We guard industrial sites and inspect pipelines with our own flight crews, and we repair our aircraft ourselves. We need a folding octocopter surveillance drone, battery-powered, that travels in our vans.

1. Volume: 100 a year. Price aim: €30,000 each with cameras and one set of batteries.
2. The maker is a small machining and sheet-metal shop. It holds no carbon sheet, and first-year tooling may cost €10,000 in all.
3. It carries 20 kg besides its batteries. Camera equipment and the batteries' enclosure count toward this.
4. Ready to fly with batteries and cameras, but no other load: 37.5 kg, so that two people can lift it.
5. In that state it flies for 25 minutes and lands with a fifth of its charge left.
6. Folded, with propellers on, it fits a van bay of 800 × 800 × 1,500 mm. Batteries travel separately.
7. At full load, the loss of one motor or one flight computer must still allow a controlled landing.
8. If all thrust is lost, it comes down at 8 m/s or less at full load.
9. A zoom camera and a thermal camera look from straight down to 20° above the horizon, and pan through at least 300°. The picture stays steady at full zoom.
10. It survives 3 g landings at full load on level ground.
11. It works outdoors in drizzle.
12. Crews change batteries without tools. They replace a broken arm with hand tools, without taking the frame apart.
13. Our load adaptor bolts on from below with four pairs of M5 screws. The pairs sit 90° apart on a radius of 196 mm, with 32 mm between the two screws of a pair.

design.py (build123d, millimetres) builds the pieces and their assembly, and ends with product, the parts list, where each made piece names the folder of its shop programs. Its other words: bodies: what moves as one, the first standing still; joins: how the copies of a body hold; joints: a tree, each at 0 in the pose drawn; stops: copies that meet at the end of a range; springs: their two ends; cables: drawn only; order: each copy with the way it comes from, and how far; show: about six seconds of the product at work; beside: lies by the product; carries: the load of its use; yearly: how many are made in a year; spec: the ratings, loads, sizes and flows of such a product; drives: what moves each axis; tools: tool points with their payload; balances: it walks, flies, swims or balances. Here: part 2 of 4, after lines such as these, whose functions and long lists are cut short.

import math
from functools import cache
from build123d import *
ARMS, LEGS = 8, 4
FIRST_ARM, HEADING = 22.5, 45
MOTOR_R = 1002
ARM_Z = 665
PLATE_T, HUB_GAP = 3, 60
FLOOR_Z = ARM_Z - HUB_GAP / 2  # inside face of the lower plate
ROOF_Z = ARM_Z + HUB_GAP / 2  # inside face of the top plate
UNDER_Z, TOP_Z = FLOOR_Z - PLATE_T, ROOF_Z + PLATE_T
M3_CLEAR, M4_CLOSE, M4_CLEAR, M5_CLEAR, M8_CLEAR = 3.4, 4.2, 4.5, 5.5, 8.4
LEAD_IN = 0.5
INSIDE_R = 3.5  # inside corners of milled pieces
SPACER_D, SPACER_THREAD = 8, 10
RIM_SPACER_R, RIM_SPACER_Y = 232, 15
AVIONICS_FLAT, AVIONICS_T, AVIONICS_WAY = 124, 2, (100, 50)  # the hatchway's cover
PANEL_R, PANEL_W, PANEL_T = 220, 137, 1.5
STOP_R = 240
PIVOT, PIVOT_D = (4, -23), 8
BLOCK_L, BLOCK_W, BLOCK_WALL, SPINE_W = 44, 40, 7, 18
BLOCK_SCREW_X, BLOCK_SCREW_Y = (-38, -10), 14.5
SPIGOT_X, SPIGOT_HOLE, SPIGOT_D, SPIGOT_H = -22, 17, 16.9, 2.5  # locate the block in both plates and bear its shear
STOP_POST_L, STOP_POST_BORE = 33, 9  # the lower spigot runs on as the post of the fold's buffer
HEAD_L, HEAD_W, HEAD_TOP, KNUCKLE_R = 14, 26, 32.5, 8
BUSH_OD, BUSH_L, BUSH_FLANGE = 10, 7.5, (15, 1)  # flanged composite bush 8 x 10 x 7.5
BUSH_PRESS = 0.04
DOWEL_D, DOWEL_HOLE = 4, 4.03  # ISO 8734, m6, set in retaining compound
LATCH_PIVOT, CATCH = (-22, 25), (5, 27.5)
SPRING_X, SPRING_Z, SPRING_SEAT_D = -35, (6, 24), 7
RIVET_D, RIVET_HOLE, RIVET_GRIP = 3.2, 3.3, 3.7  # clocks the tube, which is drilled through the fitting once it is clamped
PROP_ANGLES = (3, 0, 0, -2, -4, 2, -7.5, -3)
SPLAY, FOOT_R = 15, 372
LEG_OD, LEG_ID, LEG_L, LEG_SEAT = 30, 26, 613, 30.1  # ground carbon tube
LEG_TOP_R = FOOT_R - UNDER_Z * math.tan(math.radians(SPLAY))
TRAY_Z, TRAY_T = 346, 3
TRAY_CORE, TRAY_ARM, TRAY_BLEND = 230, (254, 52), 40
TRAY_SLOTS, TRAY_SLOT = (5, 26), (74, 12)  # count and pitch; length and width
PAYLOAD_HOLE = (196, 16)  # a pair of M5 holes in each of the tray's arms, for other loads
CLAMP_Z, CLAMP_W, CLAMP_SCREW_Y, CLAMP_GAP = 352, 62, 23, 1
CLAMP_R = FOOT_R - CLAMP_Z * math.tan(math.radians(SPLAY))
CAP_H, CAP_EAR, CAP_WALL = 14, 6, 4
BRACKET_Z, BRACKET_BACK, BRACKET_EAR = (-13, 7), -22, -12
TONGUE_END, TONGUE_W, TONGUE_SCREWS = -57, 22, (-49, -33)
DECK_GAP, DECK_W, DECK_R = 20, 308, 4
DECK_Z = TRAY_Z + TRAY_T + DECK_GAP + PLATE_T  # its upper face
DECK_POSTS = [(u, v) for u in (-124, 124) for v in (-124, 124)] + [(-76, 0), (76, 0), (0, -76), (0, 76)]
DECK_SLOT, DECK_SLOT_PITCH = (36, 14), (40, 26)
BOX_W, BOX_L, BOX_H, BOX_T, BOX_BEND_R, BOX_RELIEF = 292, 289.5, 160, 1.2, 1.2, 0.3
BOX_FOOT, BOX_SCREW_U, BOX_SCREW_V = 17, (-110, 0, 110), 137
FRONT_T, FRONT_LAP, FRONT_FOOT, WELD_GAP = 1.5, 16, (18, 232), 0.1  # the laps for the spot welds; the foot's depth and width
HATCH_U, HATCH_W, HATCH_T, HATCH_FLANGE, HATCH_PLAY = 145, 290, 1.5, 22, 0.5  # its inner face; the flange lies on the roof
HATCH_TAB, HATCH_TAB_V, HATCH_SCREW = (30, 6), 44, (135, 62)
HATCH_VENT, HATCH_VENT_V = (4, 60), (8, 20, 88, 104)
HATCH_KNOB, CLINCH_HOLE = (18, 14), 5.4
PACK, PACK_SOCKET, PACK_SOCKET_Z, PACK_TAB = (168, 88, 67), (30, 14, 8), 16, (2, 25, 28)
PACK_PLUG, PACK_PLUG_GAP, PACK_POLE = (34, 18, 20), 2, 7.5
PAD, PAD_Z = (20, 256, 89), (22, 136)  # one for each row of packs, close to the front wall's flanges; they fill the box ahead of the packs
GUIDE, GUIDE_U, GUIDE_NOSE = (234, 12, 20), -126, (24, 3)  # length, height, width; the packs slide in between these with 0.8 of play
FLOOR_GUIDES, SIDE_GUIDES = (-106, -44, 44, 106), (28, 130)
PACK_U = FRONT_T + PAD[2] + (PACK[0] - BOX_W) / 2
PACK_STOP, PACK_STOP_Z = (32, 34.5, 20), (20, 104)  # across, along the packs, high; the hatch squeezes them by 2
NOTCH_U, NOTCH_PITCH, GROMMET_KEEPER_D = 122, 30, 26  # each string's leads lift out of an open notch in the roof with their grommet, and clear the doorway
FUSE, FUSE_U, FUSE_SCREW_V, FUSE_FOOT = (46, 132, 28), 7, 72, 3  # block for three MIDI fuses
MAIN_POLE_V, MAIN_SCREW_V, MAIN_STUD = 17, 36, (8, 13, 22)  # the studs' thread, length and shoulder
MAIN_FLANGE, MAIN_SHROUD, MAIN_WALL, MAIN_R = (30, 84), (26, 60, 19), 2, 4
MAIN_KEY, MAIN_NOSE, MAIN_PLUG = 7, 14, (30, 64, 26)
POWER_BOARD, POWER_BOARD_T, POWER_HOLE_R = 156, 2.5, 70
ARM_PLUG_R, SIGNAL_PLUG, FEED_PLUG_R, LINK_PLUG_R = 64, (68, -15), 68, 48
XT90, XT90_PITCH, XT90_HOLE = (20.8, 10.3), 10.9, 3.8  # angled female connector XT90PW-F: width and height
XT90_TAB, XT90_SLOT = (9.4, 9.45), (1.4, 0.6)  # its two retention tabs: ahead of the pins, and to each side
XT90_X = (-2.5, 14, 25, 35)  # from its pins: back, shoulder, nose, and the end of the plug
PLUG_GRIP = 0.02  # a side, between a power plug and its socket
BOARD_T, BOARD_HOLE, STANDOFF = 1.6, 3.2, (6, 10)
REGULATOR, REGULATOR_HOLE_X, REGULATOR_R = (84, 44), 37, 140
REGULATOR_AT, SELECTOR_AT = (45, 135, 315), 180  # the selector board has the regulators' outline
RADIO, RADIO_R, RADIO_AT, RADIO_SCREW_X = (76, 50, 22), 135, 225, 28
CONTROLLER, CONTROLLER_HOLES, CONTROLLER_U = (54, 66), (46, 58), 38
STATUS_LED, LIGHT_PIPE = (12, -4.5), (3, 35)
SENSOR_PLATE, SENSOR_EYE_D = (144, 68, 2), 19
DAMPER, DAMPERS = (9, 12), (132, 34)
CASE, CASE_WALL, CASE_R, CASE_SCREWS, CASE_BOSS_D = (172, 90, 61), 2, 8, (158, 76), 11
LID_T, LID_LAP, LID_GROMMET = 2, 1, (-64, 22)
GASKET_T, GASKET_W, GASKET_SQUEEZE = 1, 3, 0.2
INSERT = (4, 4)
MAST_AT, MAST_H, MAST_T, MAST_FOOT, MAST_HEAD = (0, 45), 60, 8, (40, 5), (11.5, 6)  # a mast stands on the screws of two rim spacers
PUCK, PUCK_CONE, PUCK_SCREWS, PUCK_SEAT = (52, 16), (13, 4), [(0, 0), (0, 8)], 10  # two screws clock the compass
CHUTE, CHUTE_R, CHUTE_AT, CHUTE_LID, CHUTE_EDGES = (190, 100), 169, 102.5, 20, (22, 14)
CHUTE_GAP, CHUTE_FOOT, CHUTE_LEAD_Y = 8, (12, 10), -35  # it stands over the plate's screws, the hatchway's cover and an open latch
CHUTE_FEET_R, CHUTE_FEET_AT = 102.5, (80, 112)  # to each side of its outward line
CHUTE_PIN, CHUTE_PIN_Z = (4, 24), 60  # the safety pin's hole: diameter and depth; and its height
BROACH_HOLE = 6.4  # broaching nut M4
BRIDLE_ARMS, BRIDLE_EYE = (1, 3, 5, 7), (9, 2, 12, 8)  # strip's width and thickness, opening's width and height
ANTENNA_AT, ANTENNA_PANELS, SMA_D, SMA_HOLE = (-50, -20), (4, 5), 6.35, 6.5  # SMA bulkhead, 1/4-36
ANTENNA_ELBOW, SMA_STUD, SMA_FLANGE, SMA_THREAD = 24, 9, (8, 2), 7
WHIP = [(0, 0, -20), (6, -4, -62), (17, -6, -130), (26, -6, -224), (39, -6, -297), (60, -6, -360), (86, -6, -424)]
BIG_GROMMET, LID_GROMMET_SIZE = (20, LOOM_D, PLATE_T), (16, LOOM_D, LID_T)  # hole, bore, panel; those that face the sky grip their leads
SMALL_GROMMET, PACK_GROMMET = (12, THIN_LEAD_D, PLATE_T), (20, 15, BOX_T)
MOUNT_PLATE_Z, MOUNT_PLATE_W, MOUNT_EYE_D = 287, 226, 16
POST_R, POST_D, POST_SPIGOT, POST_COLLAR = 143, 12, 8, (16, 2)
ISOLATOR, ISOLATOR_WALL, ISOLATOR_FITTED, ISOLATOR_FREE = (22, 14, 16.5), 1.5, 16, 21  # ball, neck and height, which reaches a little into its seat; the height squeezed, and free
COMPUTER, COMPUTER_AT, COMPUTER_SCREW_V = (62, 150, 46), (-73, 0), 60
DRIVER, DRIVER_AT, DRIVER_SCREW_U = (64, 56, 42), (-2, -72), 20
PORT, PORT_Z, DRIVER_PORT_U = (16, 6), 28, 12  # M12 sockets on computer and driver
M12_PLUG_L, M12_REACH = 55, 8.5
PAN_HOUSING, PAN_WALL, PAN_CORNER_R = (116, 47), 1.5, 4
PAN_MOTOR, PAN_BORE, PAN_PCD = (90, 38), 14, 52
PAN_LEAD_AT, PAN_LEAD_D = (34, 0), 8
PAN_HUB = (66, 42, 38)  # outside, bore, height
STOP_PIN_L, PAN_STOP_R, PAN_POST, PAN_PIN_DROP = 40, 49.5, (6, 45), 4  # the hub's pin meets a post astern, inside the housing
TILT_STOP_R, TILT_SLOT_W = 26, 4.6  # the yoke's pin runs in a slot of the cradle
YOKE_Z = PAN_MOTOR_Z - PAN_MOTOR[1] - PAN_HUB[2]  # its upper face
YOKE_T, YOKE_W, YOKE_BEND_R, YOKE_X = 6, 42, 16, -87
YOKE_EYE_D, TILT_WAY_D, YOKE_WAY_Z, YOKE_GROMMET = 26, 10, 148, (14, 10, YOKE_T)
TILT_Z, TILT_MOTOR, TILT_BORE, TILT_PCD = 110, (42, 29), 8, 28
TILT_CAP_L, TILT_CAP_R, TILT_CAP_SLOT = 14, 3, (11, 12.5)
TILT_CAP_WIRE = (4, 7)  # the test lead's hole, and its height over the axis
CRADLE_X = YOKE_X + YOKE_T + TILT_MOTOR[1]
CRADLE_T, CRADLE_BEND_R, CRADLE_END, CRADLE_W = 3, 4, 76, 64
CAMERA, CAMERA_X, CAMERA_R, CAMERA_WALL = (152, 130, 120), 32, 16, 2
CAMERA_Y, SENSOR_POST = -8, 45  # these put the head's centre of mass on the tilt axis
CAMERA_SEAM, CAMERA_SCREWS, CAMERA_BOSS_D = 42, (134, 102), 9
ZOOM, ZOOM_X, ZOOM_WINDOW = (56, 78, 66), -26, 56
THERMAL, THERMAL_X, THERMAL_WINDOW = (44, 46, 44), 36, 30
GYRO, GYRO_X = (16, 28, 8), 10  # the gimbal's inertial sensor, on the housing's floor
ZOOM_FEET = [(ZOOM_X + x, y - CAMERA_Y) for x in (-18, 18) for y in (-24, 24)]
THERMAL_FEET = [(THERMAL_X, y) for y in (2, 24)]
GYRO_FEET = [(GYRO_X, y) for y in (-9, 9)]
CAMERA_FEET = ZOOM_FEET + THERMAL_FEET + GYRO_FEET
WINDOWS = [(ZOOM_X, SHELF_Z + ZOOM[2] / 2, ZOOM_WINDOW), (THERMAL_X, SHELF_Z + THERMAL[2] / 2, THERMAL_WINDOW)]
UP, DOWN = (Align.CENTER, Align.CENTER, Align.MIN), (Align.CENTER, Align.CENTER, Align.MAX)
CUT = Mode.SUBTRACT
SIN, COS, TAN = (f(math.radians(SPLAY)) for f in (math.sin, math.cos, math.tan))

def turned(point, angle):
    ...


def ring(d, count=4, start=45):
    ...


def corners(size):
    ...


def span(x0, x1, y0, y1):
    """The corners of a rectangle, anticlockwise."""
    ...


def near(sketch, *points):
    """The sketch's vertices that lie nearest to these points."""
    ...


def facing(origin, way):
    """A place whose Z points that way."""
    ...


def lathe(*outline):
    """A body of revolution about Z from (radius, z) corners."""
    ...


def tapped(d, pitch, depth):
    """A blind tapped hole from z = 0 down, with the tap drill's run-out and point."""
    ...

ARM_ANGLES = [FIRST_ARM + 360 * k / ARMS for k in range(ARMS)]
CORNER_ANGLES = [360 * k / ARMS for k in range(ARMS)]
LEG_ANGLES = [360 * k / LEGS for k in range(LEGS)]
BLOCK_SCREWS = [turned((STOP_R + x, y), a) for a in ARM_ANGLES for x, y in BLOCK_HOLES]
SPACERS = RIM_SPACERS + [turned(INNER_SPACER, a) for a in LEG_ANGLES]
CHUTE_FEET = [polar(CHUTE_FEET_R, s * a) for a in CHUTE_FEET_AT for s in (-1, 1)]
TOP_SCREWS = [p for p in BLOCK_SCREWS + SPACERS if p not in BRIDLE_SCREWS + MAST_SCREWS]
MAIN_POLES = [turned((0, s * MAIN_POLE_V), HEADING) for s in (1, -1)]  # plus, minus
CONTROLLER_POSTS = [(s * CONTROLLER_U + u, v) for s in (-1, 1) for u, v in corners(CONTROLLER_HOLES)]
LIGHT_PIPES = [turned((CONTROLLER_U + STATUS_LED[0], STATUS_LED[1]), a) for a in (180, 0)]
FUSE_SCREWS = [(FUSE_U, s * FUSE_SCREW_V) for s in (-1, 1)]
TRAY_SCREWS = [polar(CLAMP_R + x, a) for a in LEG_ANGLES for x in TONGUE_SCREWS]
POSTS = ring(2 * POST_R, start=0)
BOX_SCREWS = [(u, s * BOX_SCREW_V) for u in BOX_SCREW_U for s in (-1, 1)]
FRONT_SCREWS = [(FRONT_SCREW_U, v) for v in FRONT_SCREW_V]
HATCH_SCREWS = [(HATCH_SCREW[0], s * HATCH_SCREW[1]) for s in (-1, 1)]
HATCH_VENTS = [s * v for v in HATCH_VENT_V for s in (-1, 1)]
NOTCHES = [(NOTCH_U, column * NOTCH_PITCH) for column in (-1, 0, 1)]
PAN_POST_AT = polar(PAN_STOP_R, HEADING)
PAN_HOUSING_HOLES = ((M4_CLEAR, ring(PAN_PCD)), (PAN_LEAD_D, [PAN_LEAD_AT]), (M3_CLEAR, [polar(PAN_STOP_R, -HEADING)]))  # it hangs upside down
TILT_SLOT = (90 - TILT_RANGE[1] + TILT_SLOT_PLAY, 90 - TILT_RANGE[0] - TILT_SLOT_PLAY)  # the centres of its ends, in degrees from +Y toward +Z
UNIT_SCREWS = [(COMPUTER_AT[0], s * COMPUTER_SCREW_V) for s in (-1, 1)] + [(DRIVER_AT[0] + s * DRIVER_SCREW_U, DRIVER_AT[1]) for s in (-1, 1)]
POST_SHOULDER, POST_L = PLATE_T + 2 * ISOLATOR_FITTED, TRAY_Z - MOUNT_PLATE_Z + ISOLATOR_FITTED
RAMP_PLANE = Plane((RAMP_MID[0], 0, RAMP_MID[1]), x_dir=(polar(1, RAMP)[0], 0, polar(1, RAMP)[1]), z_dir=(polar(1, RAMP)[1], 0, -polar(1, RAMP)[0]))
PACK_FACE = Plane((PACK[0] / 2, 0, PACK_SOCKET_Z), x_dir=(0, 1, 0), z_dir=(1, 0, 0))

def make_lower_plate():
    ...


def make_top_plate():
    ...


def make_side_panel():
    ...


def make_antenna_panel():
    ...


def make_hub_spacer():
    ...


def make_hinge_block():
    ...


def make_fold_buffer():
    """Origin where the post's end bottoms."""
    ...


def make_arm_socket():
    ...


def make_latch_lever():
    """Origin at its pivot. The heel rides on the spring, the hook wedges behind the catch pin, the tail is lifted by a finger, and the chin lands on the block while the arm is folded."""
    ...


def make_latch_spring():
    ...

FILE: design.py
def make_tray_bracket():
    """Level, with its origin on the leg's axis and X outward."""
    parting = Plane((-CLAMP_GAP / 2 * COS, 0, -CLAMP_GAP / 2 * SIN), x_dir=(0, 1, 0), z_dir=(COS, 0, SIN))
    half, neck, hole = CLAMP_W / 2, TONGUE_W / 2, tapped(4, 0.7, 20)
    with BuildPart() as bracket:
        with BuildSketch(Plane.XY.offset(BRACKET_Z[0])) as plan:
            Polygon((TONGUE_END, -neck), (BRACKET_BACK, -neck), (BRACKET_EAR, -half), (CAP_EAR, -half), (CAP_EAR, half), (BRACKET_EAR, half),
                    (BRACKET_BACK, neck), (TONGUE_END, neck), align=None)
            fillet(near(plan, (BRACKET_BACK, neck), (BRACKET_BACK, -neck), (TONGUE_END, neck), (TONGUE_END, -neck)), 6)
        extrude(amount=BRACKET_Z[1] - BRACKET_Z[0])
        split(bisect_by=parting, keep=Keep.BOTTOM)
        with Locations((BRACKET_BACK, 0, TRAY_Z - CLAMP_Z)):  # the tray lies on the tongue
            Box(CLAMP_W, CLAMP_W, CLAMP_W, align=(Align.MAX, Align.CENTER, Align.MIN), mode=CUT)
        Cylinder(LEG_OD / 2, CLAMP_W, rotation=(0, -SPLAY, 0), mode=CUT)
        with Locations(*[(x, 0) for x in TONGUE_SCREWS]):
            Cylinder(2, CLAMP_W, mode=CUT)
        with Locations(parting), Locations((CLAMP_SCREW_Y, 0), (-CLAMP_SCREW_Y, 0)):
            add(hole, mode=CUT)
    return bracket.part


def make_clamp_cap():
    face, back = CLAMP_GAP / 2, CLAMP_GAP / 2 + CAP_EAR
    with BuildPart() as cap:
        with BuildSketch() as arch:
            Circle(LEG_OD / 2 + CAP_WALL)
            Polygon(*span(face, CLAMP_W, -CLAMP_W, CLAMP_W), align=None, mode=Mode.INTERSECT)
            Polygon(*span(face, back, -CLAMP_W / 2, CLAMP_W / 2), align=None)
            fillet(near(arch, (back, LEG_OD / 2 + CAP_WALL), (back, -LEG_OD / 2 - CAP_WALL)), 2.6)
            Circle(LEG_OD / 2, mode=CUT)
        extrude(amount=CAP_H / 2, both=True)
        with Locations((0, CLAMP_SCREW_Y), (0, -CLAMP_SCREW_Y)):
            Cylinder(M4_CLEAR / 2, CLAMP_W, rotation=(0, 90, 0), mode=CUT)
    return cap.part


def make_tray():
    reach, width = TRAY_ARM
    inner = TRAY_CORE / math.sqrt(2) - width / 2
    with BuildPart() as tray:
        with BuildSketch() as plan:
            Rectangle(TRAY_CORE, TRAY_CORE, rotation=HEADING)
            with PolarLocations(0, 2, angular_range=180):
                RectangleRounded(2 * reach, width, 10)
            fillet(near(plan, *[turned((inner, s * width / 2), a) for a in LEG_ANGLES for s in (-1, 1)]), TRAY_BLEND)
            with Locations(Rot(0, 0, HEADING)):
                with GridLocations(0, TRAY_SLOTS[1], 1, TRAY_SLOTS[0]):
                    SlotOverall(*TRAY_SLOT, mode=CUT)
                with Locations(*DECK_POSTS):
                    Circle(M4_CLEAR / 2, mode=CUT)
            with Locations(*TRAY_SCREWS, *POSTS):
                Circle(M4_CLEAR / 2, mode=CUT)
            with PolarLocations(PAYLOAD_HOLE[0], LEGS), GridLocations(0, 2 * PAYLOAD_HOLE[1], 1, 2):
                Circle(M5_CLEAR / 2, mode=CUT)
        extrude(amount=TRAY_T)
    return tray.part


def make_deck():
    with BuildPart() as deck:
        with BuildSketch():
            RectangleRounded(DECK_W, DECK_W, DECK_R)
            with Locations(*corners((104, 132))), GridLocations(*DECK_SLOT_PITCH, 2, 3):  # air for the packs
                SlotOverall(DECK_SLOT[0] - 6, DECK_SLOT[1], mode=CUT)
            with Locations(*[(HATCH_U + HATCH_T / 2, s * HATCH_TAB_V) for s in (-1, 1)]):
                SlotOverall(HATCH_TAB[0] + 3, HATCH_T + 0.5, rotation=90, mode=CUT)
            with Locations(*DECK_POSTS, *BOX_SCREWS, *FRONT_SCREWS):
                Circle(M4_CLEAR / 2, mode=CUT)
        extrude(amount=-PLATE_T)
    return deck.part


def folded(points, thickness, radius):
    """The section of a strip whose outer face follows these corners, anticlockwise and square, with bends of this inside radius."""
    ways = [(Vector(b) - Vector(a)).normalized() for a, b in zip(points, points[1:])]
    inward = [Vector(-w.Y, w.X) * thickness for w in ways]
    shifts = [inward[0], *(a + b for a, b in zip(inward, inward[1:])), inward[-1]]
    inner = [tuple(Vector(p) + s)[:2] for p, s in zip(points, shifts)]
    with BuildSketch() as strip:
        Polygon(*points, *reversed(inner), align=None)
        fillet(near(strip, *inner[1:-1]), radius)
        fillet(near(strip, *points[1:-1]), radius + thickness)
    return strip.sketch


def make_battery_box():
    """One blank: the roof, two walls and two feet. X is the craft's U."""
    half = BOX_W / 2
    across = folded([(half - BOX_FOOT, 0), (half, 0), (half, BOX_H), (-half, BOX_H), (-half, 0), (BOX_FOOT - half, 0)], BOX_T, BOX_BEND_R)
    with BuildPart() as box:
        with BuildSketch(Plane.YZ.offset(-half)):
            add(across)
        extrude(amount=BOX_L)
        with Locations(*BOX_SCREWS):
            Cylinder(CLINCH_HOLE / 2, BOX_T, align=UP, mode=CUT)
        with BuildSketch(Plane.XY.offset(BOX_H)):
            for d, places in ((CLINCH_HOLE, HATCH_SCREWS), (M4_CLEAR, FUSE_SCREWS)):
                with Locations(*places):
                    Circle(d / 2)
            with Locations(*[(half, v) for _, v in NOTCHES]):
                SlotCenterToCenter(2 * (half - NOTCH_U), PACK_GROMMET[0])
        extrude(amount=-BOX_T, mode=CUT)
    return box.part


def make_box_front():
    """A pan in the box's end: three flanges are spot-welded to the roof and the walls, and the foot is screwed to the deck."""
    face, half, top = -BOX_W / 2, BOX_W / 2 - BOX_T - WELD_GAP, BOX_H - BOX_T - WELD_GAP
    lip, corner = face + FRONT_LAP, 2 * FRONT_T + BOX_RELIEF
    head = folded([(lip, top), (face, top), (face, corner)], FRONT_T, FRONT_T)
    foot = folded([(face, top / 2), (face, 0), (face + FRONT_FOOT[0], 0)], FRONT_T, FRONT_T)
    sides = folded([(lip, half), (face, half), (face, -half), (lip, -half)], FRONT_T, FRONT_T)
    with BuildPart() as front:
        for plane, section, reach in ((Plane.XZ, head, half - corner), (Plane.XZ, foot, FRONT_FOOT[1] / 2), (Plane.XY.offset(top / 2), sides, top / 2 - corner)):
            with BuildSketch(plane):
                add(section)
            extrude(amount=reach, both=True)
        with Locations(*FRONT_SCREWS):
            Cylinder(CLINCH_HOLE / 2, FRONT_T, align=UP, mode=CUT)
    return front.part


def make_battery_hatch():
    """Drawn where it stands on the deck: two tabs reach through the deck, and the flange is screwed down on the box's roof."""
    outer, top = HATCH_U + HATCH_T, BOX_H + HATCH_T
    section = folded([(outer, HATCH_PLAY), (outer, top), (outer - HATCH_FLANGE, top)], HATCH_T, HATCH_T)
    with BuildPart() as hatch:
        with BuildSketch(Plane.XZ):
            add(section)
        extrude(amount=HATCH_W / 2, both=True)
        with BuildSketch(Plane.YZ.offset(HATCH_U)):
            with Locations((HATCH_TAB_V, 0), (-HATCH_TAB_V, 0)):
                RectangleRounded(HATCH_TAB[0], 2 * HATCH_TAB[1], HATCH_TAB[1] / 2)
        extrude(amount=HATCH_T)
        with BuildSketch(Plane.YZ.offset(HATCH_U)):
            with Locations(*[(v, BOX_H / 2) for v in HATCH_VENTS]):
                SlotOverall(HATCH_VENT[1], HATCH_VENT[0], rotation=90)
        extrude(amount=HATCH_T, mode=CUT)
        with BuildSketch(Plane.XY.offset(top)):
            for d, places in ((M4_CLEAR, HATCH_SCREWS), (GROMMET_KEEPER_D, NOTCHES)):
                with Locations(*places):
                    Circle(d / 2)
        extrude(amount=-HATCH_T, mode=CUT)
    return hatch.part


def make_pack_guide():
    """Flat: X along the packs, Y from the wall toward them."""
    (length, height, width), (nose, tip) = GUIDE, GUIDE_NOSE
    with BuildPart() as guide:
        with BuildSketch():
            Polygon((0, 0), (length, 0), (length, tip), (length - nose, height), (0, height), align=None)
        extrude(amount=width)
    return guide.part


def make_pack_pad():
    with BuildPart() as pad:
        with BuildSketch():
            RectangleRounded(*PAD[:2], 3)
        extrude(amount=PAD[2])
    return pad.part


def make_pack_stop():
    with BuildPart() as stop:
        with BuildSketch():
            RectangleRounded(*PACK_STOP[:2], 2, align=(Align.CENTER, Align.MIN))
        extrude(amount=PACK_STOP[2])
    return stop.part


def pack_socket_outline(shrink):
    """Two poles, keyed by two cut corners."""
    with BuildSketch() as shell:
        Rectangle(PACK_SOCKET[0] - 2 * shrink, PACK_SOCKET[1] - 2 * shrink)
        chamfer(shell.vertices().group_by(Axis.X)[0], 4)
    return shell.sketch


def make_battery_pack():
    socket = pack_socket_outline(0)
    with BuildPart() as pack:
        Box(*PACK, align=UP)
        fillet(pack.edges().filter_by(Axis.X), 3)
        with BuildSketch(PACK_FACE):
            add(socket)
        extrude(amount=PACK_SOCKET[2])
        with Locations((PACK[0] / 2, 0, PACK[2] / 2)):  # pull loop, lying flat
            Box(*PACK_TAB, align=(Align.MIN, Align.CENTER, Align.MIN))
    return pack.part


def make_pack_plug():
    socket = pack_socket_outline(PLUG_GRIP)
    with BuildPart() as plug:
        with BuildSketch():
            RectangleRounded(*PACK_PLUG[:2], 2)
        extrude(amount=PACK_PLUG[2])
        extrude(socket, PACK_SOCKET[2] - PACK_PLUG_GAP, mode=CUT)
    return plug.part


def main_nose_outline(shrink):
    """Keyed by two cut corners at the plus pole."""
    with BuildSketch() as nose:
        Rectangle(*[size - 2 * (MAIN_WALL + shrink) for size in MAIN_SHROUD[:2]])
        chamfer(nose.vertices().group_by(Axis.Y)[-1], MAIN_KEY - 0.6 * shrink)
    return nose.sketch


def make_main_socket():
    """Stands on the lower plate. Its shroud opens downward; its two studs are nutted through the power board."""
    (d, length, shoulder), mouth = MAIN_STUD, main_nose_outline(0)
    with BuildPart() as socket:
        with BuildSketch():
            RectangleRounded(*MAIN_FLANGE, 5)
        extrude(amount=STANDOFF[1] - 2)
        with BuildSketch():
            RectangleRounded(*MAIN_SHROUD[:2], MAIN_R)
        extrude(amount=-MAIN_SHROUD[2])
        with BuildSketch(Plane.XY.offset(-MAIN_SHROUD[2])):
            add(mouth)
        extrude(amount=MAIN_NOSE + 1, mode=CUT)
        with GridLocations(0, 2 * MAIN_POLE_V, 1, 2):
            Cylinder(shoulder / 2, STANDOFF[1], align=UP)
            Cylinder(d / 2, STANDOFF[1] + length, align=UP)
        with GridLocations(0, 2 * MAIN_SCREW_V, 1, 2):
            Cylinder(1.5, 7, align=UP, mode=CUT)
    return socket.part


def make_main_plug():
    """Origin at the mouth of its socket; its leads leave toward +X."""
    nose = main_nose_outline(-PLUG_GRIP)
    with BuildPart() as plug:
        with BuildSketch():
            RectangleRounded(*MAIN_PLUG[:2], MAIN_R)
        extrude(amount=-MAIN_PLUG[2])
        extrude(nose, MAIN_NOSE)
    return plug.part


def make_main_fuse():
    with BuildPart() as holder:
        with BuildSketch():
            RectangleRounded(FUSE[0] / 2, 2 * FUSE_SCREW_V + 12, 6)
            with Locations((0, FUSE_SCREW_V), (0, -FUSE_SCREW_V)):
                Circle(M4_CLEAR / 2, mode=CUT)
        extrude(amount=FUSE_FOOT)
        with BuildSketch():  # the cover over fuses, bars and lugs
            RectangleRounded(*FUSE[:2], 6)
        extrude(amount=FUSE[2])
        fillet(holder.edges().group_by(Axis.Z)[-1], 3)
    return holder.part


# ---------------------------------------------------------------- boards and avionics
def board(size, holes):
    with BuildPart() as bare:
        with BuildSketch():
            RectangleRounded(*size, 3)
            with Locations(*holes):
                Circle(BOARD_HOLE / 2, mode=CUT)
        extrude(amount=BOARD_T)
    return bare.part


def make_power_board():
    with BuildPart() as bare:
        with BuildSketch():
            Circle(POWER_BOARD / 2)
            with Locations(*ring(2 * POWER_HOLE_R, start=0)):
                Circle(BOARD_HOLE / 2, mode=CUT)
            with Locations(*MAIN_POLES):
                Circle(M8_CLEAR / 2, mode=CUT)
            with PolarLocations(ARM_PLUG_R, ARMS, FIRST_ARM), GridLocations(0, XT90_PITCH, 1, 2):
                Circle(XT90_HOLE / 2, mode=CUT)
            with PolarLocations(ARM_PLUG_R + XT90_TAB[0], ARMS, FIRST_ARM), GridLocations(0, 2 * XT90_TAB[1], 1, 2):
                SlotOverall(*XT90_SLOT, mode=CUT)
        extrude(amount=POWER_BOARD_T)
    return bare.part


def make_avionics_regulator():
    return board(REGULATOR, [(-REGULATOR_HOLE_X, 0), (REGULATOR_HOLE_X, 0)])


def make_payload_regulator():
    return make_avionics_regulator()


def make_selector_board():
    return make_avionics_regulator()


def make_flight_controller():
    return board(CONTROLLER, corners(CONTROLLER_HOLES))


def xt90_outline(shrink):
    """XT90 shell, across and up from the board, keyed by two cut corners at the minus pole."""
    with BuildSketch() as shell:
        with Locations((0, XT90[1] / 2)):
            Rectangle(XT90[0] - 2 * shrink, XT90[1] - 2 * shrink)
        chamfer(shell.vertices().group_by(Axis.X)[0], 3 - 0.6 * shrink)
    return shell.sketch


def make_arm_outlet():
    """The female half, whose live contacts are sunk in its nose. Lies on the board between its pins, and looks along +X."""
    back, shoulder, tip, _ = XT90_X
    sections = ((xt90_outline(0), shoulder), (xt90_outline(1.2), tip))
    with BuildPart() as outlet:
        for section, end in sections:
            with BuildSketch(Plane.YZ.offset(back)):
                add(section)
            extrude(amount=end - back)
        with GridLocations(0, XT90_PITCH, 1, 2):
            Cylinder(XT90_HOLE / 2 - 0.1, POWER_BOARD_T + 1, align=DOWN)
        with Locations((XT90_TAB[0], 0, -POWER_BOARD_T - 1)), GridLocations(0, 2 * XT90_TAB[1], 1, 2):
            Box(XT90_SLOT[0] - 0.4, XT90_SLOT[1] - 0.2, POWER_BOARD_T + 1 + XT90[1] / 2, align=UP)
    return outlet.part


def make_arm_plug():
    _, shoulder, tip, end = XT90_X
    sections = ((xt90_outline(0), end, Mode.ADD), (xt90_outline(1.2 + PLUG_GRIP), tip + 0.5, CUT))
    with BuildPart() as plug:
        for section, reach, mode in sections:
            with BuildSketch(Plane.YZ.offset(shoulder)):
                add(section)
            extrude(amount=reach - shoulder, mode=mode)
    return plug.part


def make_sensor_plate():
    with BuildPart() as plate:
        with BuildSketch():
            RectangleRounded(*SENSOR_PLATE[:2], 5)
            Circle(SENSOR_EYE_D / 2, mode=CUT)
            with Locations(*CONTROLLER_POSTS, *corners(DAMPERS)):
                Circle(M3_CLEAR / 2, mode=CUT)
        extrude(amount=SENSOR_PLATE[2])
    return plate.part


def make_sensor_damper():
    d, h = DAMPER
    return lathe((1.5, 0), (d / 2, 0), (d / 2, 3), (d / 2 - 1, h / 2), (d / 2, h - 3), (d / 2, h), (1.5, h), (1.5, h - 5), (0, h - 5), (0, 5), (1.5, 5))


def make_avionics_case():
    with BuildPart() as case:
        with BuildSketch():
            RectangleRounded(*CASE[:2], CASE_R)
            RectangleRounded(CASE[0] - 2 * CASE_WALL, CASE[1] - 2 * CASE_WALL, CASE_R - CASE_WALL, mode=CUT)
            with Locations(*corners(CASE_SCREWS)):
                Circle(CASE_BOSS_D / 2)
        extrude(amount=CASE[2])
        with Locations(*[(u, v, z) for u, v in corners(CASE_SCREWS) for z in (0, CASE[2])]):
            Cylinder(INSERT[0] / 2, 2 * (INSERT[1] + 3), mode=CUT)
    return case.part


def make_lid_gasket():
    with BuildPart() as gasket:
        with BuildSketch():
            RectangleRounded(*CASE[:2], CASE_R)
            RectangleRounded(CASE[0] - 2 * GASKET_W, CASE[1] - 2 * GASKET_W, CASE_R - GASKET_W, mode=CUT)
            with Locations(*corners(CASE_SCREWS)):
                Circle(CASE_BOSS_D / 2)
                Circle(M3_CLEAR / 2, mode=CUT)
        extrude(amount=GASKET_T)
    return gasket.part


def make_avionics_lid():
    with BuildPart() as lid:
        with BuildSketch():
            RectangleRounded(CASE[0] + 2 * LID_LAP, CASE[1] + 2 * LID_LAP, CASE_R + LID_LAP)
            with Locations(*corners(CASE_SCREWS)):
                Circle(M3_CLEAR / 2, mode=CUT)
            with Locations(LID_GROMMET):
                Circle(LID_GROMMET_SIZE[0] / 2, mode=CUT)
            with Locations(*LIGHT_PIPES):
                Circle(LIGHT_PIPE[0] / 2, mode=CUT)
        extrude(amount=LID_T)
    return lid.part


def make_light_pipe():
    r, length = LIGHT_PIPE[0] / 2, LIGHT_PIPE[1]
    return lathe((0, -length), (r - 0.1, -length), (r - 0.1, -3.5), (r + 0.02, -3), (r + 0.02, 0), (r + 0.4, 0), (r + 0.2, 0.6), (0, 1))


def make_receiver_mast():
    """X is outward. The foot takes the screws of two rim spacers, the head the receiver's two."""
    half, stem, (reach, depth) = MAST_FOOT[0] / 2, MAST_T / 2, MAST_HEAD
    hole = tapped(3, 0.5, depth + 1.5)
    with BuildPart() as mast:
        with BuildSketch(Plane.YZ) as side:
            for outline in (span(-half, half, 0, MAST_FOOT[1]), span(-stem, stem, 0, MAST_H), span(-stem, reach, MAST_H - depth, MAST_H)):
                Polygon(*outline, align=None)
            fillet(near(side, (stem, MAST_FOOT[1]), (-stem, MAST_FOOT[1]), (stem, MAST_H - depth)), INSIDE_R)
        extrude(amount=MAST_T / 2, both=True)
        with GridLocations(0, 2 * RIM_SPACER_Y, 1, 2):
            Cylinder(M4_CLOSE / 2, MAST_FOOT[1], align=UP, mode=CUT)
        with Locations(*[(x, y, MAST_H) for x, y in PUCK_SCREWS]):
            add(hole, mode=CUT)
    return mast.part


def make_satellite_receiver():
    r, (seat, rise) = PUCK[0] / 2, PUCK_CONE
    body = lathe((0, 0), (seat, 0), (r, rise), (r, PUCK[1]), (0, PUCK[1]))
    with BuildPart() as puck:
        add(body)
        fillet(puck.edges().sort_by(Axis.Z)[-1], 8)
        with Locations(*PUCK_SCREWS):
            Cylinder(M3_CLEAR / 2, PUCK[1], align=UP, mode=CUT)
            with Locations((0, 0, PUCK_SEAT)):
                Cylinder(3.1, PUCK[1], align=UP, mode=CUT)
    return puck.part


def make_parachute():
    r = CHUTE[0] / 2
    root = (r - CHUTE_EDGES[0] - CHUTE_FOOT[0]) / CHUTE_FEET_R
    with BuildPart() as canister:
        with Locations((0, 0, CHUTE_GAP)):
            Cylinder(r - 1.5, CHUTE[1], align=UP)
        with Locations((0, 0, CHUTE_GAP + CHUTE[1])):  # blow-off lid
            Cylinder(r, CHUTE_LID, align=DOWN)
        chamfer(canister.edges().sort_by(Axis.Z)[0], CHUTE_EDGES[0])
        fillet(canister.edges().sort_by(Axis.Z)[-1], CHUTE_EDGES[1])
        with BuildSketch():
            for x, y in CHUTE_FEET:
                SlotCenterPoint(((1 + root) * x / 2, (1 + root) * y / 2), (x, y), CHUTE_FOOT[0])
            with Locations(*CHUTE_FEET):
                Circle(M4_CLEAR / 2, mode=CUT)
        extrude(amount=CHUTE_FOOT[1])
        with Locations(facing((r - 1.5, 0, CHUTE_PIN_Z), (1, 0, 0))):
            Cylinder(CHUTE_PIN[0] / 2, 2 * CHUTE_PIN[1], mode=CUT)
    return canister.part


def make_parachute_pin():
    """Origin on the canister's wall, Z outward. Crews pull it by its head before take-off."""
    r, end = CHUTE_PIN[0] / 2 + PLUG_GRIP, 1 - CHUTE_PIN[1]
    return lathe((0, end), (r - 0.4, end), (r, end + 0.4), (r, 0.5), (3.5, 0.5), (3.5, 8), (9, 8), (9, 12), (0, 12))


def make_bridle_eye():
    """Stands across a hinge block, on its two inner screws."""
    width, t, opening, height = BRIDLE_EYE
    with BuildPart() as eye:
        with BuildSketch():
            SlotCenterToCenter(2 * BLOCK_SCREW_Y, width, rotation=90)
            with Locations((0, BLOCK_SCREW_Y), (0, -BLOCK_SCREW_Y)):
                Circle(M4_CLEAR / 2, mode=CUT)
        extrude(amount=t)
        for grow, mode in ((t, Mode.ADD), (0, CUT)):
            with BuildSketch(Plane.YZ) as arch:
                Rectangle(opening + 2 * grow, height + grow, align=(Align.CENTER, Align.MIN))
                fillet(arch.vertices().group_by(Axis.Y)[-1], 5 + grow)
            extrude(amount=width / 2, both=True, mode=mode)
    return eye.part


def make_radio_link():
    return unit(RADIO, 3, [(-RADIO_SCREW_X, 0), (RADIO_SCREW_X, 0)], ribs=7)


def antenna(reach, d):
    """A whip on an SMA bulkhead: Z out of the panel, Y upward; reach runs from the elbow to the tip."""
    way = Vector(reach)
    with BuildPart() as whip:
        Cylinder(SMA_D / 2, SMA_STUD, align=DOWN)
        Cylinder(4.5, ANTENNA_ELBOW, align=UP)
        with Locations((0, 0, ANTENNA_ELBOW)):
            Sphere(5.2)
        with Locations(facing((0, 0, ANTENNA_ELBOW), way)):
            Cone(d / 2, d / 2 - 1, way.length, align=UP)
    return whip.part


def make_telemetry_antenna():
    return antenna((-36, -146, 45), 8.5)


def make_control_antenna():
    return antenna((0, -48, 15), 7)


def make_video_antenna():
    """A gooseneck whip that hangs clear of the battery box."""
    with BuildPart() as whip:
        with BuildLine() as neck:
            Spline(*WHIP, tangents=((0, 0, -1), Vector(WHIP[-1]) - Vector(WHIP[-2])))
        with BuildSketch(Plane.XY.offset(WHIP[0][2])):
            Circle(5.5)
        sweep(path=neck.line)
        with Locations((0, 0, -SMA_FLANGE[1])):
            Cylinder(7, -WHIP[0][2], align=DOWN)
            Cylinder(SMA_D / 2, SMA_THREAD, align=DOWN, mode=CUT)
        with Locations(facing(neck.line @ 1, neck.line % 1)):
            Cylinder(7.5, 44, align=DOWN)
            Cone(7.5, 4, 5, align=UP)
    return whip.part

def make_video_socket():
    with BuildPart() as socket:
        with BuildSketch():
            RegularPolygon(SMA_FLANGE[0] / 2, 6, major_radius=False)
        extrude(amount=-SMA_FLANGE[1])
        Cylinder(SMA_D / 2, 2 * (SMA_FLANGE[1] + SMA_THREAD))
    return socket.part


def make_arming_button_body():
    with BuildPart() as body:
        Cylinder(9, 2, align=UP)
        chamfer(body.edges().sort_by(Axis.Z)[-1], 0.8)
        Cylinder(8, 15, align=DOWN)
        Cylinder(7, 26, align=DOWN)
        with Locations((0, 0, -26)), GridLocations(4, 0, 3, 1):
            Box(0.5, 2.8, 7, align=DOWN)
        with Locations((0, 0, -3)):
            Cylinder(6.1, 9, align=UP, mode=CUT)
    return body.part


def make_arming_button():
    with BuildPart() as button:
        with Locations((0, 0, -0.5)):
            Cylinder(6, 2.8, align=UP)
    return button.part


# ---------------------------------------------------------------- gimbal
def make_gimbal_plate():
    with BuildPart() as plate:
        with BuildSketch():
            RectangleRounded(MOUNT_PLATE_W, MOUNT_PLATE_W, 12)
            Circle(MOUNT_EYE_D / 2, mode=CUT)
            with Locations((78, 0), (0, 78)):
                RectangleRounded(34, 34, 8, mode=CUT)
            for d, places in ((ISOLATOR[1], ring(2 * POST_R)), (M3_CLEAR, UNIT_SCREWS + [turned(PAN_POST_AT, -HEADING)]), (M4_CLEAR, ring(PAN_PCD, start=0)),
                              (PAN_LEAD_D, [turned(PAN_LEAD_AT, -HEADING)])):
                with Locations(*places):
                    Circle(d / 2, mode=CUT)
        extrude(amount=PLATE_T)
    return plate.part


def make_gimbal_post():
    """Origin at its lower end. Its collar and the washer under it squeeze a pair of isolators."""
    hole, r, spigot = tapped(4, 0.7, SPACER_THREAD), POST_D / 2, POST_SPIGOT / 2
    collar, neck = POST_COLLAR[0] / 2, POST_SHOULDER + POST_COLLAR[1]
    body = lathe((0, 0), (spigot - LEAD_IN, 0), (spigot, LEAD_IN), (spigot, POST_SHOULDER), (collar, POST_SHOULDER), (collar, neck), (r, neck),
                 (r, POST_L - LEAD_IN), (r - LEAD_IN, POST_L), (0, POST_L))
    with BuildPart() as post:
        add(body)
        with Locations((0, 0, POST_L), Rot(180, 0, 0)):
            add(hole, mode=CUT)
    return post.part


def make_gimbal_isolator():
    """A hollow ball, squeezed as it sits: its flange on z = 0, its neck in the plate and clear of the post, its crown gripping the post."""
    (d, neck, h), wall = ISOLATOR, ISOLATOR_WALL
    with BuildPart() as room:
        with Locations((0, 0, h / 2)):
            Sphere(d / 2 - wall)
            Cylinder(d / 2, h - 2 * wall, mode=Mode.INTERSECT)
        Cylinder(neck / 2 - wall, h)
    with BuildPart() as ball:
        with Locations((0, 0, h / 2)):
            Sphere(d / 2)
            Cylinder(d, h, mode=Mode.INTERSECT)
        Cylinder(d / 2, wall, align=UP)
        Cylinder(neck / 2, PLATE_T / 2, align=DOWN)
        add(room.part, mode=CUT)
        Cylinder(0.97 * POST_SPIGOT / 2, h, align=UP, mode=CUT)
    return ball.part


def with_port(case, u, v):
    """Adds an M12 socket that looks along -Y."""
    with BuildPart() as body:
        add(case)
        with Locations(facing((u, v - PORT[1], PORT_Z), (0, -1, 0))):
            Cylinder(PORT[0] / 2, PORT[1], align=DOWN)
            Cylinder(6, M12_REACH + 1, align=DOWN, mode=CUT)
    return body.part


def make_payload_computer():
    return with_port(unit(COMPUTER, 4, [(0, -COMPUTER_SCREW_V), (0, COMPUTER_SCREW_V)], ribs=17), 0, -COMPUTER[1] / 2)


def make_gimbal_driver():
    return with_port(unit(DRIVER, 4, [(-DRIVER_SCREW_U, 0), (DRIVER_SCREW_U, 0)], ribs=6), DRIVER_PORT_U, -DRIVER[1] / 2)


def make_pan_housing():
    """Open toward +Z, with the inside of its floor on z = 0."""
    r = PAN_HOUSING[0] / 2
    section = folded([(MOUNT_EYE_D / 2, -PAN_WALL), (r, -PAN_WALL), (r, PAN_HOUSING[1] - PAN_WALL)], PAN_WALL, PAN_CORNER_R)
    with BuildPart() as cup:
        with BuildSketch(Plane.XZ):
            add(section)
        revolve(axis=Axis.Z)
        for d, places in PAN_HOUSING_HOLES:
            with Locations(*places):
                Cylinder(d / 2, PAN_WALL, align=DOWN, mode=CUT)
    return cup.part


def gimbal_stator(size, bore, pcd, screw):
    """The fixed half of a hollow-shaft gimbal motor: its back on z = 0, its winding and bearings inside the rotor."""
    r, h = size[0] / 2, size[1]
    body = lathe((bore / 2, 0), (r, 0), (r, 0.3 * h), (r - 4, 0.3 * h), (r - 4, 0.72 * h), (bore / 2, 0.72 * h))
    with BuildPart() as stator:
        add(body)
        with Locations(*ring(pcd)):
            Cylinder(screw / 2, 2 * screw, align=UP, mode=CUT)
    return stator.part


def gimbal_rotor(size, bore, pcd, screw):
    r, h = size[0] / 2, size[1]
    body = lathe((r - 3.9, 0.3 * h + 0.5), (r, 0.3 * h + 0.5), (r, h - 1), (r - 1, h), (bore / 2, h), (bore / 2, 0.72 * h + 0.1), (r - 3.9, 0.72 * h + 0.1))
    with BuildPart() as rotor:
        add(body)
        with Locations(*[(x, y, h) for x, y in ring(pcd)]):
            Cylinder(screw / 2, 2 * screw, align=DOWN, mode=CUT)
    return rotor.part


def make_pan_stator():
    return gimbal_stator(PAN_MOTOR, PAN_BORE, PAN_PCD, 4)


def make_pan_rotor():
    return gimbal_rotor(PAN_MOTOR, PAN_BORE, PAN_PCD, 4)


def make_tilt_stator():
    return gimbal_stator(TILT_MOTOR, TILT_BORE, TILT_PCD, 3)


def make_tilt_rotor():
    return gimbal_rotor(TILT_MOTOR, TILT_BORE, TILT_PCD, 3)


def make_pan_hub():
    with BuildPart() as hub:
        with BuildSketch():
            Circle(PAN_HUB[0] / 2)
            Circle(PAN_HUB[1] / 2, mode=CUT)
            with Locations(*ring(PAN_PCD)):
                Circle(M4_CLEAR / 2, mode=CUT)
        extrude(amount=PAN_HUB[2])
        with Locations(facing((0, 0, PAN_HUB[2] - PAN_PIN_DROP), (0, 1, 0))):
            Cylinder(DOWEL_HOLE / 2, PAN_HUB[0], align=UP, mode=CUT)
    return hub.part


def make_yoke():
    """Origin on the pan axis, in its upper face."""
    drop = TILT_Z - YOKE_Z
    section = folded([(0, 0), (YOKE_X, 0), (YOKE_X, drop)], YOKE_T, YOKE_BEND_R)
    with BuildPart() as yoke:
        with BuildSketch(Plane.XZ):
            add(section)
        extrude(amount=YOKE_W / 2, both=True)
        Cylinder(PAN_HUB[0] / 2, YOKE_T, align=DOWN)
        Cylinder(YOKE_EYE_D / 2, YOKE_T, align=DOWN, mode=CUT)
        with Locations(*ring(PAN_PCD)):
            Cylinder(M4_CLEAR / 2, YOKE_T, align=DOWN, mode=CUT)
        with Locations(Plane.YZ.offset(YOKE_X)):
            with Locations((0, drop)):
                Cylinder(YOKE_W / 2, YOKE_T, align=UP)
                Cylinder(TILT_WAY_D / 2, YOKE_T, align=UP, mode=CUT)
                with Locations(*ring(TILT_PCD)):
                    Cylinder(M3_CLEAR / 2, YOKE_T, align=UP, mode=CUT)
                with Locations((0, TILT_STOP_R)):
                    Cylinder(DOWEL_HOLE / 2, YOKE_T, align=UP, mode=CUT)
            with Locations((0, YOKE_WAY_Z - YOKE_Z)):
                Cylinder(YOKE_GROMMET[0] / 2, YOKE_T, align=UP, mode=CUT)
    return yoke.part


def make_tilt_cap():
    """Covers the camera lead where it turns into the tilt motor's hollow shaft; the lead comes in at +Y."""
    with BuildPart() as cap:
        Cylinder(TILT_MOTOR[0] / 2, TILT_CAP_L, align=UP)
        fillet(cap.edges().sort_by(Axis.Z)[-1], TILT_CAP_R)
        with BuildSketch():
            with Locations((0, TILT_MOTOR[0] / 4)):
                SlotCenterToCenter(TILT_MOTOR[0] / 2, TILT_CAP_SLOT[0], rotation=90)
        extrude(amount=TILT_CAP_SLOT[1], mode=CUT)
        with Locations(*ring(TILT_PCD)):
            Cylinder(M3_CLEAR / 2, TILT_CAP_L, align=UP, mode=CUT)
        with Locations((0, TILT_CAP_WIRE[1])):
            Cylinder(TILT_CAP_WIRE[0] / 2, TILT_CAP_L, align=UP, mode=CUT)
    return cap.part


def make_cradle():
    """Origin where the tilt axis meets the pan axis."""
    sole = -CAMERA[2] / 2 - CRADLE_T
    section = folded([(CRADLE_X, 0), (CRADLE_X, sole), (CRADLE_END, sole)], CRADLE_T, CRADLE_BEND_R)
    with BuildPart() as cradle:
        with BuildSketch(Plane.XZ):
            add(section)
        extrude(amount=CRADLE_W / 2, both=True)
        with Locations(Plane.YZ.offset(CRADLE_X)):
            Cylinder(CRADLE_W / 2, CRADLE_T, align=UP)
            Cylinder(TILT_WAY_D / 2, CRADLE_T, align=UP, mode=CUT)
            with Locations(*ring(TILT_PCD)):
                Cylinder(M3_CLEAR / 2, CRADLE_T, align=UP, mode=CUT)
        with BuildSketch(Plane.YZ.offset(CRADLE_X)):  # the ends of this slot stop the tilt
            with BuildLine() as sweep_line:
                CenterArc((0, 0), TILT_STOP_R, TILT_SLOT[0], TILT_SLOT[1] - TILT_SLOT[0])
            SlotArc(sweep_line.edge(), TILT_SLOT_W)
        extrude(amount=CRADLE_T, mode=CUT)
        with Locations(*[(CAMERA_X + x, CAMERA_Y + y, sole) for x, y in CAMERA_FEET]):
            Cylinder(M3_CLEAR / 2, CRADLE_T, align=UP, mode=CUT)
    return cradle.part


def camera_shell(keep):
    """The white housing on one side of its seam, with the corner bosses that join the two. The sensors look along +Y."""
    seam = Plane.XZ.offset(-CAMERA_SEAM)
    with BuildPart() as outside:
        Box(*CAMERA)
        fillet(outside.edges(), CAMERA_R)
    with BuildPart() as room:
        Box(*[size - 2 * CAMERA_WALL for size in CAMERA])
        fillet(room.edges(), CAMERA_R - CAMERA_WALL)
        with BuildSketch(seam.offset(14)):
            with Locations(*corners(CAMERA_SCREWS)):
                Circle(CAMERA_BOSS_D / 2 + 0.5)
        extrude(amount=-CAMERA[1], mode=CUT)
    with BuildPart() as shell:
        add(outside.part)
        add(room.part, mode=CUT)
        split(bisect_by=seam, keep=keep)
    return shell.part


def make_camera_housing():
    shell = camera_shell(Keep.TOP)
    with BuildPart() as housing:
        add(shell)
        with Locations(*CAMERA_FEET):
            Cylinder(M3_CLEAR / 2, CAMERA[2], align=DOWN, mode=CUT)
        with Locations(*[facing((x, CAMERA_SEAM, z), (0, 1, 0)) for x, z in corners(CAMERA_SCREWS)]):
            Cylinder(INSERT[0] / 2, INSERT[1] + 3, align=DOWN, mode=CUT)
        with Locations((-CAMERA[0] / 2, -CAMERA_Y, 0)):
            Cylinder(TILT_WAY_D / 2, 4 * CAMERA_WALL, rotation=(0, 90, 0), mode=CUT)
    return housing.part


def make_camera_front():
    shell = camera_shell(Keep.BOTTOM)
    with BuildPart() as front:
        add(shell)
        for x, z, d in WINDOWS:
            with Locations(facing((x, CAMERA[1] / 2, z), (0, 1, 0))):
                Cylinder(d / 2 + 2.5, 2 * CAMERA_WALL, align=DOWN)
                Cylinder(d / 2 + 0.2, CAMERA_WALL, align=DOWN, mode=CUT)
                Cylinder(d / 2 - 3, 2 * CAMERA_WALL, align=DOWN, mode=CUT)
        with Locations(*[facing((x, CAMERA_SEAM, z), (0, 1, 0)) for x, z in corners(CAMERA_SCREWS)]):
            Cylinder(M3_CLEAR / 2, CAMERA[1], align=UP, mode=CUT)
            with Locations((0, 0, 8)):
                Cylinder(3.1, CAMERA[1], align=UP, mode=CUT)
    return front.part


def sensor(size, back, lens, feet):
    """A camera block standing on z = 0, from y = back, with its lens toward +Y."""
    with BuildPart() as block:
        with Locations((0, back, 0)):
            Box(*size, align=(Align.CENTER, Align.MIN, Align.MIN))
        chamfer(block.edges().filter_by(Axis.Y), 3)
        with Locations(facing((0, back + size[1], size[2] / 2), (0, 1, 0))):
            Cylinder(lens / 2, CAMERA[1] / 2 - 3 * CAMERA_WALL - back - size[1], align=UP)
        with Locations(*feet):
            Cylinder(1.5, 7, align=UP, mode=CUT)
    return block.part


def make_zoom_camera():
    return sensor(ZOOM, -42, ZOOM_WINDOW - 8, [(x - ZOOM_X, y) for x, y in ZOOM_FEET])


def make_thermal_camera():
    return sensor(THERMAL, -10, THERMAL_WINDOW - 2, [(x - THERMAL_X, y) for x, y in THERMAL_FEET])


def make_gimbal_gyro():
    return unit(GYRO, 2, [(x - GYRO_X, y) for x, y in GYRO_FEET])


def make_sensor_post():
    """Hexagon spacer; its stud points down."""
    with BuildPart() as post:
        with BuildSketch():
            RegularPolygon(2.75, 6, major_radius=False, rotation=30)
        extrude(amount=SENSOR_POST)
        Cylinder(1.5, 6, align=DOWN)
        with Locations((0, 0, SENSOR_POST)):
            Cylinder(1.5, 6, align=DOWN, mode=CUT)
    return post.part


def make_round_plug():
    """M12 cable plug; the cable leaves at z = 0."""
    seat = M12_PLUG_L - M12_REACH
    return lathe((0, 0), (8.7, 0), (8.7, 10), (9.5, 10), (9.5, 41), (10, 41), (10, seat), (6, seat), (6, M12_PLUG_L), (0, M12_PLUG_L))


# ---------------------------------------------------------------- standard parts
def sleeve(outside, bore, length):
    with BuildPart() as part:
        Cylinder(outside / 2, length, align=UP)
        if bore:
            Cylinder(bore / 2, length, align=UP, mode=CUT)
    return part.part


def unit(size, radius, holes=(), ribs=0):
    """A cased electronic unit standing on z = 0, with cooling ribs on top and M3 holes below."""
    with BuildPart() as case:
        with BuildSketch():
            RectangleRounded(*size[:2], radius)
        extrude(amount=size[2])
        if ribs:
            with Locations((0, 0, size[2])), GridLocations(0, (size[1] - 4 * radius) / ribs, 1, ribs):
                Box(size[0], 3, 3, align=DOWN, mode=CUT)
        for hole in holes:
            with Locations(hole):
                Cylinder(1.5, 7, align=UP, mode=CUT)
    return case.part


def with_socket(body, top, key, depth):
    with BuildPart() as screw:
        add(body)
        with BuildSketch(Plane.XY.offset(top)):
            RegularPolygon(key / 2, 6, major_radius=False)
        extrude(amount=-depth, mode=CUT)
    return screw.part


def shank(d, length):
    return [(0, -length), (0.39 * d, -length), (d / 2, 0.12 * d - length), (d / 2, 0)]


@cache
def cap_screw(d, length):
    """ISO 4762."""
    head, key = {3: (5.5, 2.5), 4: (7, 3), 5: (8.5, 4)}[d]
    return with_socket(lathe(*shank(d, length), (head / 2, 0), (head / 2, 0.9 * d), (0.45 * head, d), (0, d)), d, key, 0.55 * d)


@cache
def button_screw(d, length):
    """ISO 7380."""
    head, key, height = 1.9 * d, {3: 2, 4: 2.5}[d], 0.55 * d
    dome = [(head / 2, 0), (head / 2, 0.15 * height), (0.45 * head, 0.42 * height), (0.34 * head, 0.76 * height), (0.21 * head, height), (0, height)]
    return with_socket(lathe(*shank(d, length), *dome), height, key, 0.6 * height)


def nut(d, flats, height, collar=0):
    with BuildPart() as part:
        with BuildSketch():
            RegularPolygon(flats / 2, 6, major_radius=False)
        extrude(amount=height)
        if collar:
            Cylinder(0.46 * flats, height + collar, align=UP)
        Cylinder(d / 2, height + collar, align=UP, mode=CUT)
    return part.part


def grommet(size, leads=((0, 0),)):
    """Push-in type: the flange on top, the barb below, and the panel from z = 0 up."""
    hole, panel = size[0] / 2, size[2]
    body = lathe((0, -2), (hole - 0.2, -2), (hole + 0.9, -0.5), (hole + 0.9, 0), (hole, 0), (hole, panel), (hole + 2.5, panel), (hole + 2.5, panel + 1),
                 (hole + 1.5, panel + 2), (0, panel + 2))
    with BuildPart() as part:
        add(body)
        with Locations(*leads):
            Cylinder(size[1] / 2, 2 * (panel + 2), mode=CUT)
    return part.part


def make_main_nut():
    """Flange nut M8."""
    hexagon, flange = nut(MAIN_STUD[0], 13, 8), lathe((MAIN_STUD[0] / 2, 0), (9, 0), (9, 1.2), (MAIN_STUD[0] / 2, 3))
    with BuildPart() as part:
        add([hexagon, flange])
    return part.part


def make_cable_gland():
    body = lathe((2.6, -8), (5.3, -8), (6, -7.3), (6, 0), (6.2, 0), (6.2, 13), (7.2, 13), (7.2, 16), (6.4, 19), (4.7, 21), (2.6, 21))
    with BuildPart() as gland:
        add(body)
        for z, height in ((0, 5), (6, 7.5)):  # body and dome nut
            with BuildSketch(Plane.XY.offset(z)):
                RegularPolygon(7.5, 6, major_radius=False)
                Circle(6, mode=CUT)
            extrude(amount=height)
    return gland.part


def make_pivot_screw():
    """ISO 7379, 8 x 40, M6."""
    r = PIVOT_D / 2 - 0.01
    body = lathe((0, -11), (2.4, -11), (3, -10.4), (3, 0), (r - 0.4, 0), (r, 0.4), (r, BLOCK_W), (6.5, BLOCK_W), (6.5, BLOCK_W + 5), (6, BLOCK_W + 5.5), (0, BLOCK_W + 5.5))
    return with_socket(body, BLOCK_W + 5.5, 4, 3.3)


def make_pivot_bush():
    bore, r, end = PIVOT_D / 2 + 0.015, (BUSH_OD + BUSH_PRESS) / 2, BUSH_FLANGE[1] - BUSH_L
    return lathe((bore, end), (r - 0.3, end), (r, end + 0.6), (r, 0), (BUSH_FLANGE[0] / 2, 0), (BUSH_FLANGE[0] / 2, BUSH_FLANGE[1]),
                 (bore + LEAD_IN, BUSH_FLANGE[1]), (bore, BUSH_FLANGE[1] - LEAD_IN))


def dowel(length):
    r = DOWEL_D / 2
    return lathe((0, 0), (r - 0.4, 0), (r, 0.4), (r, length - 0.4), (r - 0.4, length), (0, length))


def make_rivet():
    r, back = RIVET_D / 2, -RIVET_GRIP
    return lathe((0, back - 3.2), (r, back - 3.2), (2.3, back - 1.3), (r, back), (r, 0), (3.35, 0), (3.35, 0.45), (2.1, 1.1), (1, 1.3), (1, 0.4), (0, 0.4))


def make_clinch_nut():
    return lathe((2, -0.9), (CLINCH_HOLE / 2, -0.9), (CLINCH_HOLE / 2, 0), (3.95, 0), (3.95, 2), (2, 2))


def make_broaching_nut():
    shank_r = BROACH_HOLE / 2 + 0.02
    return lathe((2, -1.5), (shank_r, -1.5), (shank_r, 0), (4.35, 0), (4.35, 2), (2, 2))


def make_insert():
    return lathe((1.5, -INSERT[1]), (INSERT[0] / 2, -INSERT[1]), (INSERT[0] / 2, 0), (1.5, 0))


def make_thumb_screw():
    """Its retainer is left undrawn"""
    r, h = HATCH_KNOB[0] / 2, HATCH_KNOB[1]
    return lathe(*shank(4, 6), (5, 0), (5, 3), (r - 0.5, 3), (r, 3.5), (r, h - 0.5), (r - 0.5, h), (0, h))


# ---------------------------------------------------------------- places
FLIP = Rot(180, 0, 0)
CRAFT = Rot(0, 0, HEADING)
JOINT = [Rot(0, 0, a) * Pos(STOP_R, 0, ARM_Z) for a in ARM_ANGLES]
TIP = [Rot(0, 0, a) * Pos(MOTOR_R, 0, ARM_Z) for a in ARM_ANGLES]
POD = [tip * Rot(180 * (k % 2), 0, 0) for k, tip in enumerate(TIP)]  # the motors stand and hang in turn
ROTOR = [tip * Rot(0, 0, a) * Rot(180 * (k % 2), 0, 0) for k, (tip, a) in enumerate(zip(TIP, PROP_ANGLES))]
LEG = [Rot(0, 0, a) * Pos(LEG_TOP_R, 0, UNDER_Z) * Rot(0, -SPLAY, 0) for a in LEG_ANGLES]
BRACKET = [Rot(0, 0, a) * Pos(CLAMP_R, 0, CLAMP_Z) for a in LEG_ANGLES]
CLAMP = [place * Rot(0, -SPLAY, 0) for place in BRACKET]
PANEL = [Rot(0, 0, a) * Location(Plane.YZ.offset(PANEL_R).shift_origin((PANEL_R, 0, ARM_Z))) for a in CORNER_ANGLES]
COVER_AT = Location(RAMP_PLANE)
DECK = CRAFT * Pos(0, 0, DECK_Z)
ROOF = CRAFT * Pos(0, 0, TOP_Z)
AVIONICS = ROOF * Pos(0, 0, AVIONICS_T)
SHELF = CRAFT * Pos(0, 0, MOUNT_PLATE_Z + PLATE_T)
POD_CAMERA = Pos(CAMERA_X, CAMERA_Y, TILT_Z)
TILT_AXIS = Location(Plane.YZ.offset(YOKE_X + YOKE_T).shift_origin((YOKE_X + YOKE_T, 0, TILT_Z)))
BOARD_Z = FLOOR_Z + STANDOFF[1]
SENSOR_Z = DAMPER[1] + SENSOR_PLATE[2]
OUTLET = [Rot(0, 0, a) * Pos(ARM_PLUG_R, 0, BOARD_Z + POWER_BOARD_T) for a in ARM_ANGLES]
*REGULATOR_PLACE, SELECTOR_PLACE = [Rot(0, 0, a) * Pos(REGULATOR_R, 0, BOARD_Z) for a in (*REGULATOR_AT, SELECTOR_AT)]
CONTROLLER_PLACE = [AVIONICS * Rot(0, 0, a) * Pos(CONTROLLER_U, 0, SENSOR_Z + STANDOFF[1]) for a in (180, 0)]
RADIO_PLACE = Rot(0, 0, RADIO_AT) * Pos(RADIO_R, 0, FLOOR_Z)
PACK_PLACE = [DECK * Pos(PACK_U, v * PACK[1], GUIDE[1] + row * PACK[2]) for row in (0, 1) for v in (-1, 0, 1)]
GUIDE_PLACE = [DECK * Pos(GUIDE_U, v, z) * Rot(roll, 0, 0) * Pos(0, 0, -GUIDE[2] / 2) for v, z, roll in (
    *[(v, 0, 90) for v in FLOOR_GUIDES], *[(s * (BOX_W / 2 - BOX_T), z, 90 + 90 * s) for s in (-1, 1) for z in SIDE_GUIDES],
    *[(column * PACK[1], BOX_H - BOX_T, -90) for column in (-1, 0, 1)])]
MAST = [Rot(0, 0, a) * Pos(RIM_SPACER_R, 0, TOP_Z) for a in MAST_AT]
CANISTER = Rot(0, 0, CHUTE_AT) * Pos(CHUTE_R, 0, TOP_Z)
ANTENNA_PLACE = [PANEL[k] * Pos(*ANTENNA_AT) for k in ANTENNA_PANELS]
X, Y = (1, 0, 0), (0, 1, 0)
PORT_PLACE = [SHELF * facing((at[0] + u, at[1] - size[1] / 2 - PORT[1] - M12_PLUG_L + M12_REACH, PORT_Z), Y)
              for at, size, u in ((COMPUTER_AT, COMPUTER, 0), (DRIVER_AT, DRIVER, DRIVER_PORT_U))]


def from_above(points, z, frame=Location()):
    return [frame * Pos(x, y, z) for x, y in points]


def from_below(points, z, frame=Location()):
    return [frame * Pos(x, y, z) * FLIP for x, y in points]


def copies(part, *places):
    return [place * part for group in places for place in group]


def each(frames, *places):
    return [frame * place for frame in frames for place in places]


if __name__ == "__main__":
    assembly = Compound(children=[
        Pos(0, 0, UNDER_Z) * make_lower_plate(),  # Lower plate-1
        Pos(0, 0, ROOF_Z) * make_top_plate(),  # Top plate-1
        *copies(make_side_panel(), [p for k, p in enumerate(PANEL) if k not in ANTENNA_PANELS]),  # Side panel
        *copies(make_antenna_panel(), [PANEL[k] for k in ANTENNA_PANELS]),  # Antenna panel
        *copies(make_hub_spacer(), from_above(SPACERS, FLOOR_Z)),  # Hub spacer
        *copies(button_screw(4, 10), from_below(BLOCK_SCREWS + SPACERS, UNDER_Z)),  # Lower plate screw
        *copies(button_screw(4, 10), from_above(TOP_SCREWS, TOP_Z)),  # Top plate screw

        *copies(make_hinge_block(), JOINT),  # Hinge block
        *copies(make_fold_buffer(), each(JOINT, Pos(SPIGOT_X, 0, -HUB_GAP / 2 - STOP_POST_L))),  # Fold buffer
        *copies(make_latch_lever(), each(JOINT, Pos(LATCH_PIVOT[0], 0, LATCH_PIVOT[1]))),  # Latch lever
        *copies(make_latch_spring(), each(JOINT, Pos(SPRING_X, 0, SPRING_Z[0]))),  # Latch spring
        *copies(dowel(SPINE_W), each(JOINT, facing((LATCH_PIVOT[0], -SPINE_W / 2, LATCH_PIVOT[1]), Y))),  # Latch pin
        *copies(make_pivot_screw(), each(JOINT, facing((PIVOT[0], -BLOCK_W / 2, PIVOT[1]), Y))),  # Pivot screw
        *copies(nut(6, 10, 5.2, 1.8), each(JOINT, facing((PIVOT[0], -BLOCK_W / 2, PIVOT[1]), (0, -1, 0)))),  # Pivot nut
        *copies(make_arm_socket(), JOINT),  # Arm socket
        *copies(make_pivot_bush(), each(JOINT, *[facing((PIVOT[0], s * HEAD_W / 2, PIVOT[1]), (0, s, 0)) for s in (1, -1)])),  # Pivot bush
        *copies(dowel(HEAD_W), each(JOINT, facing((CATCH[0], -HEAD_W / 2, CATCH[1]), Y))),  # Catch pin
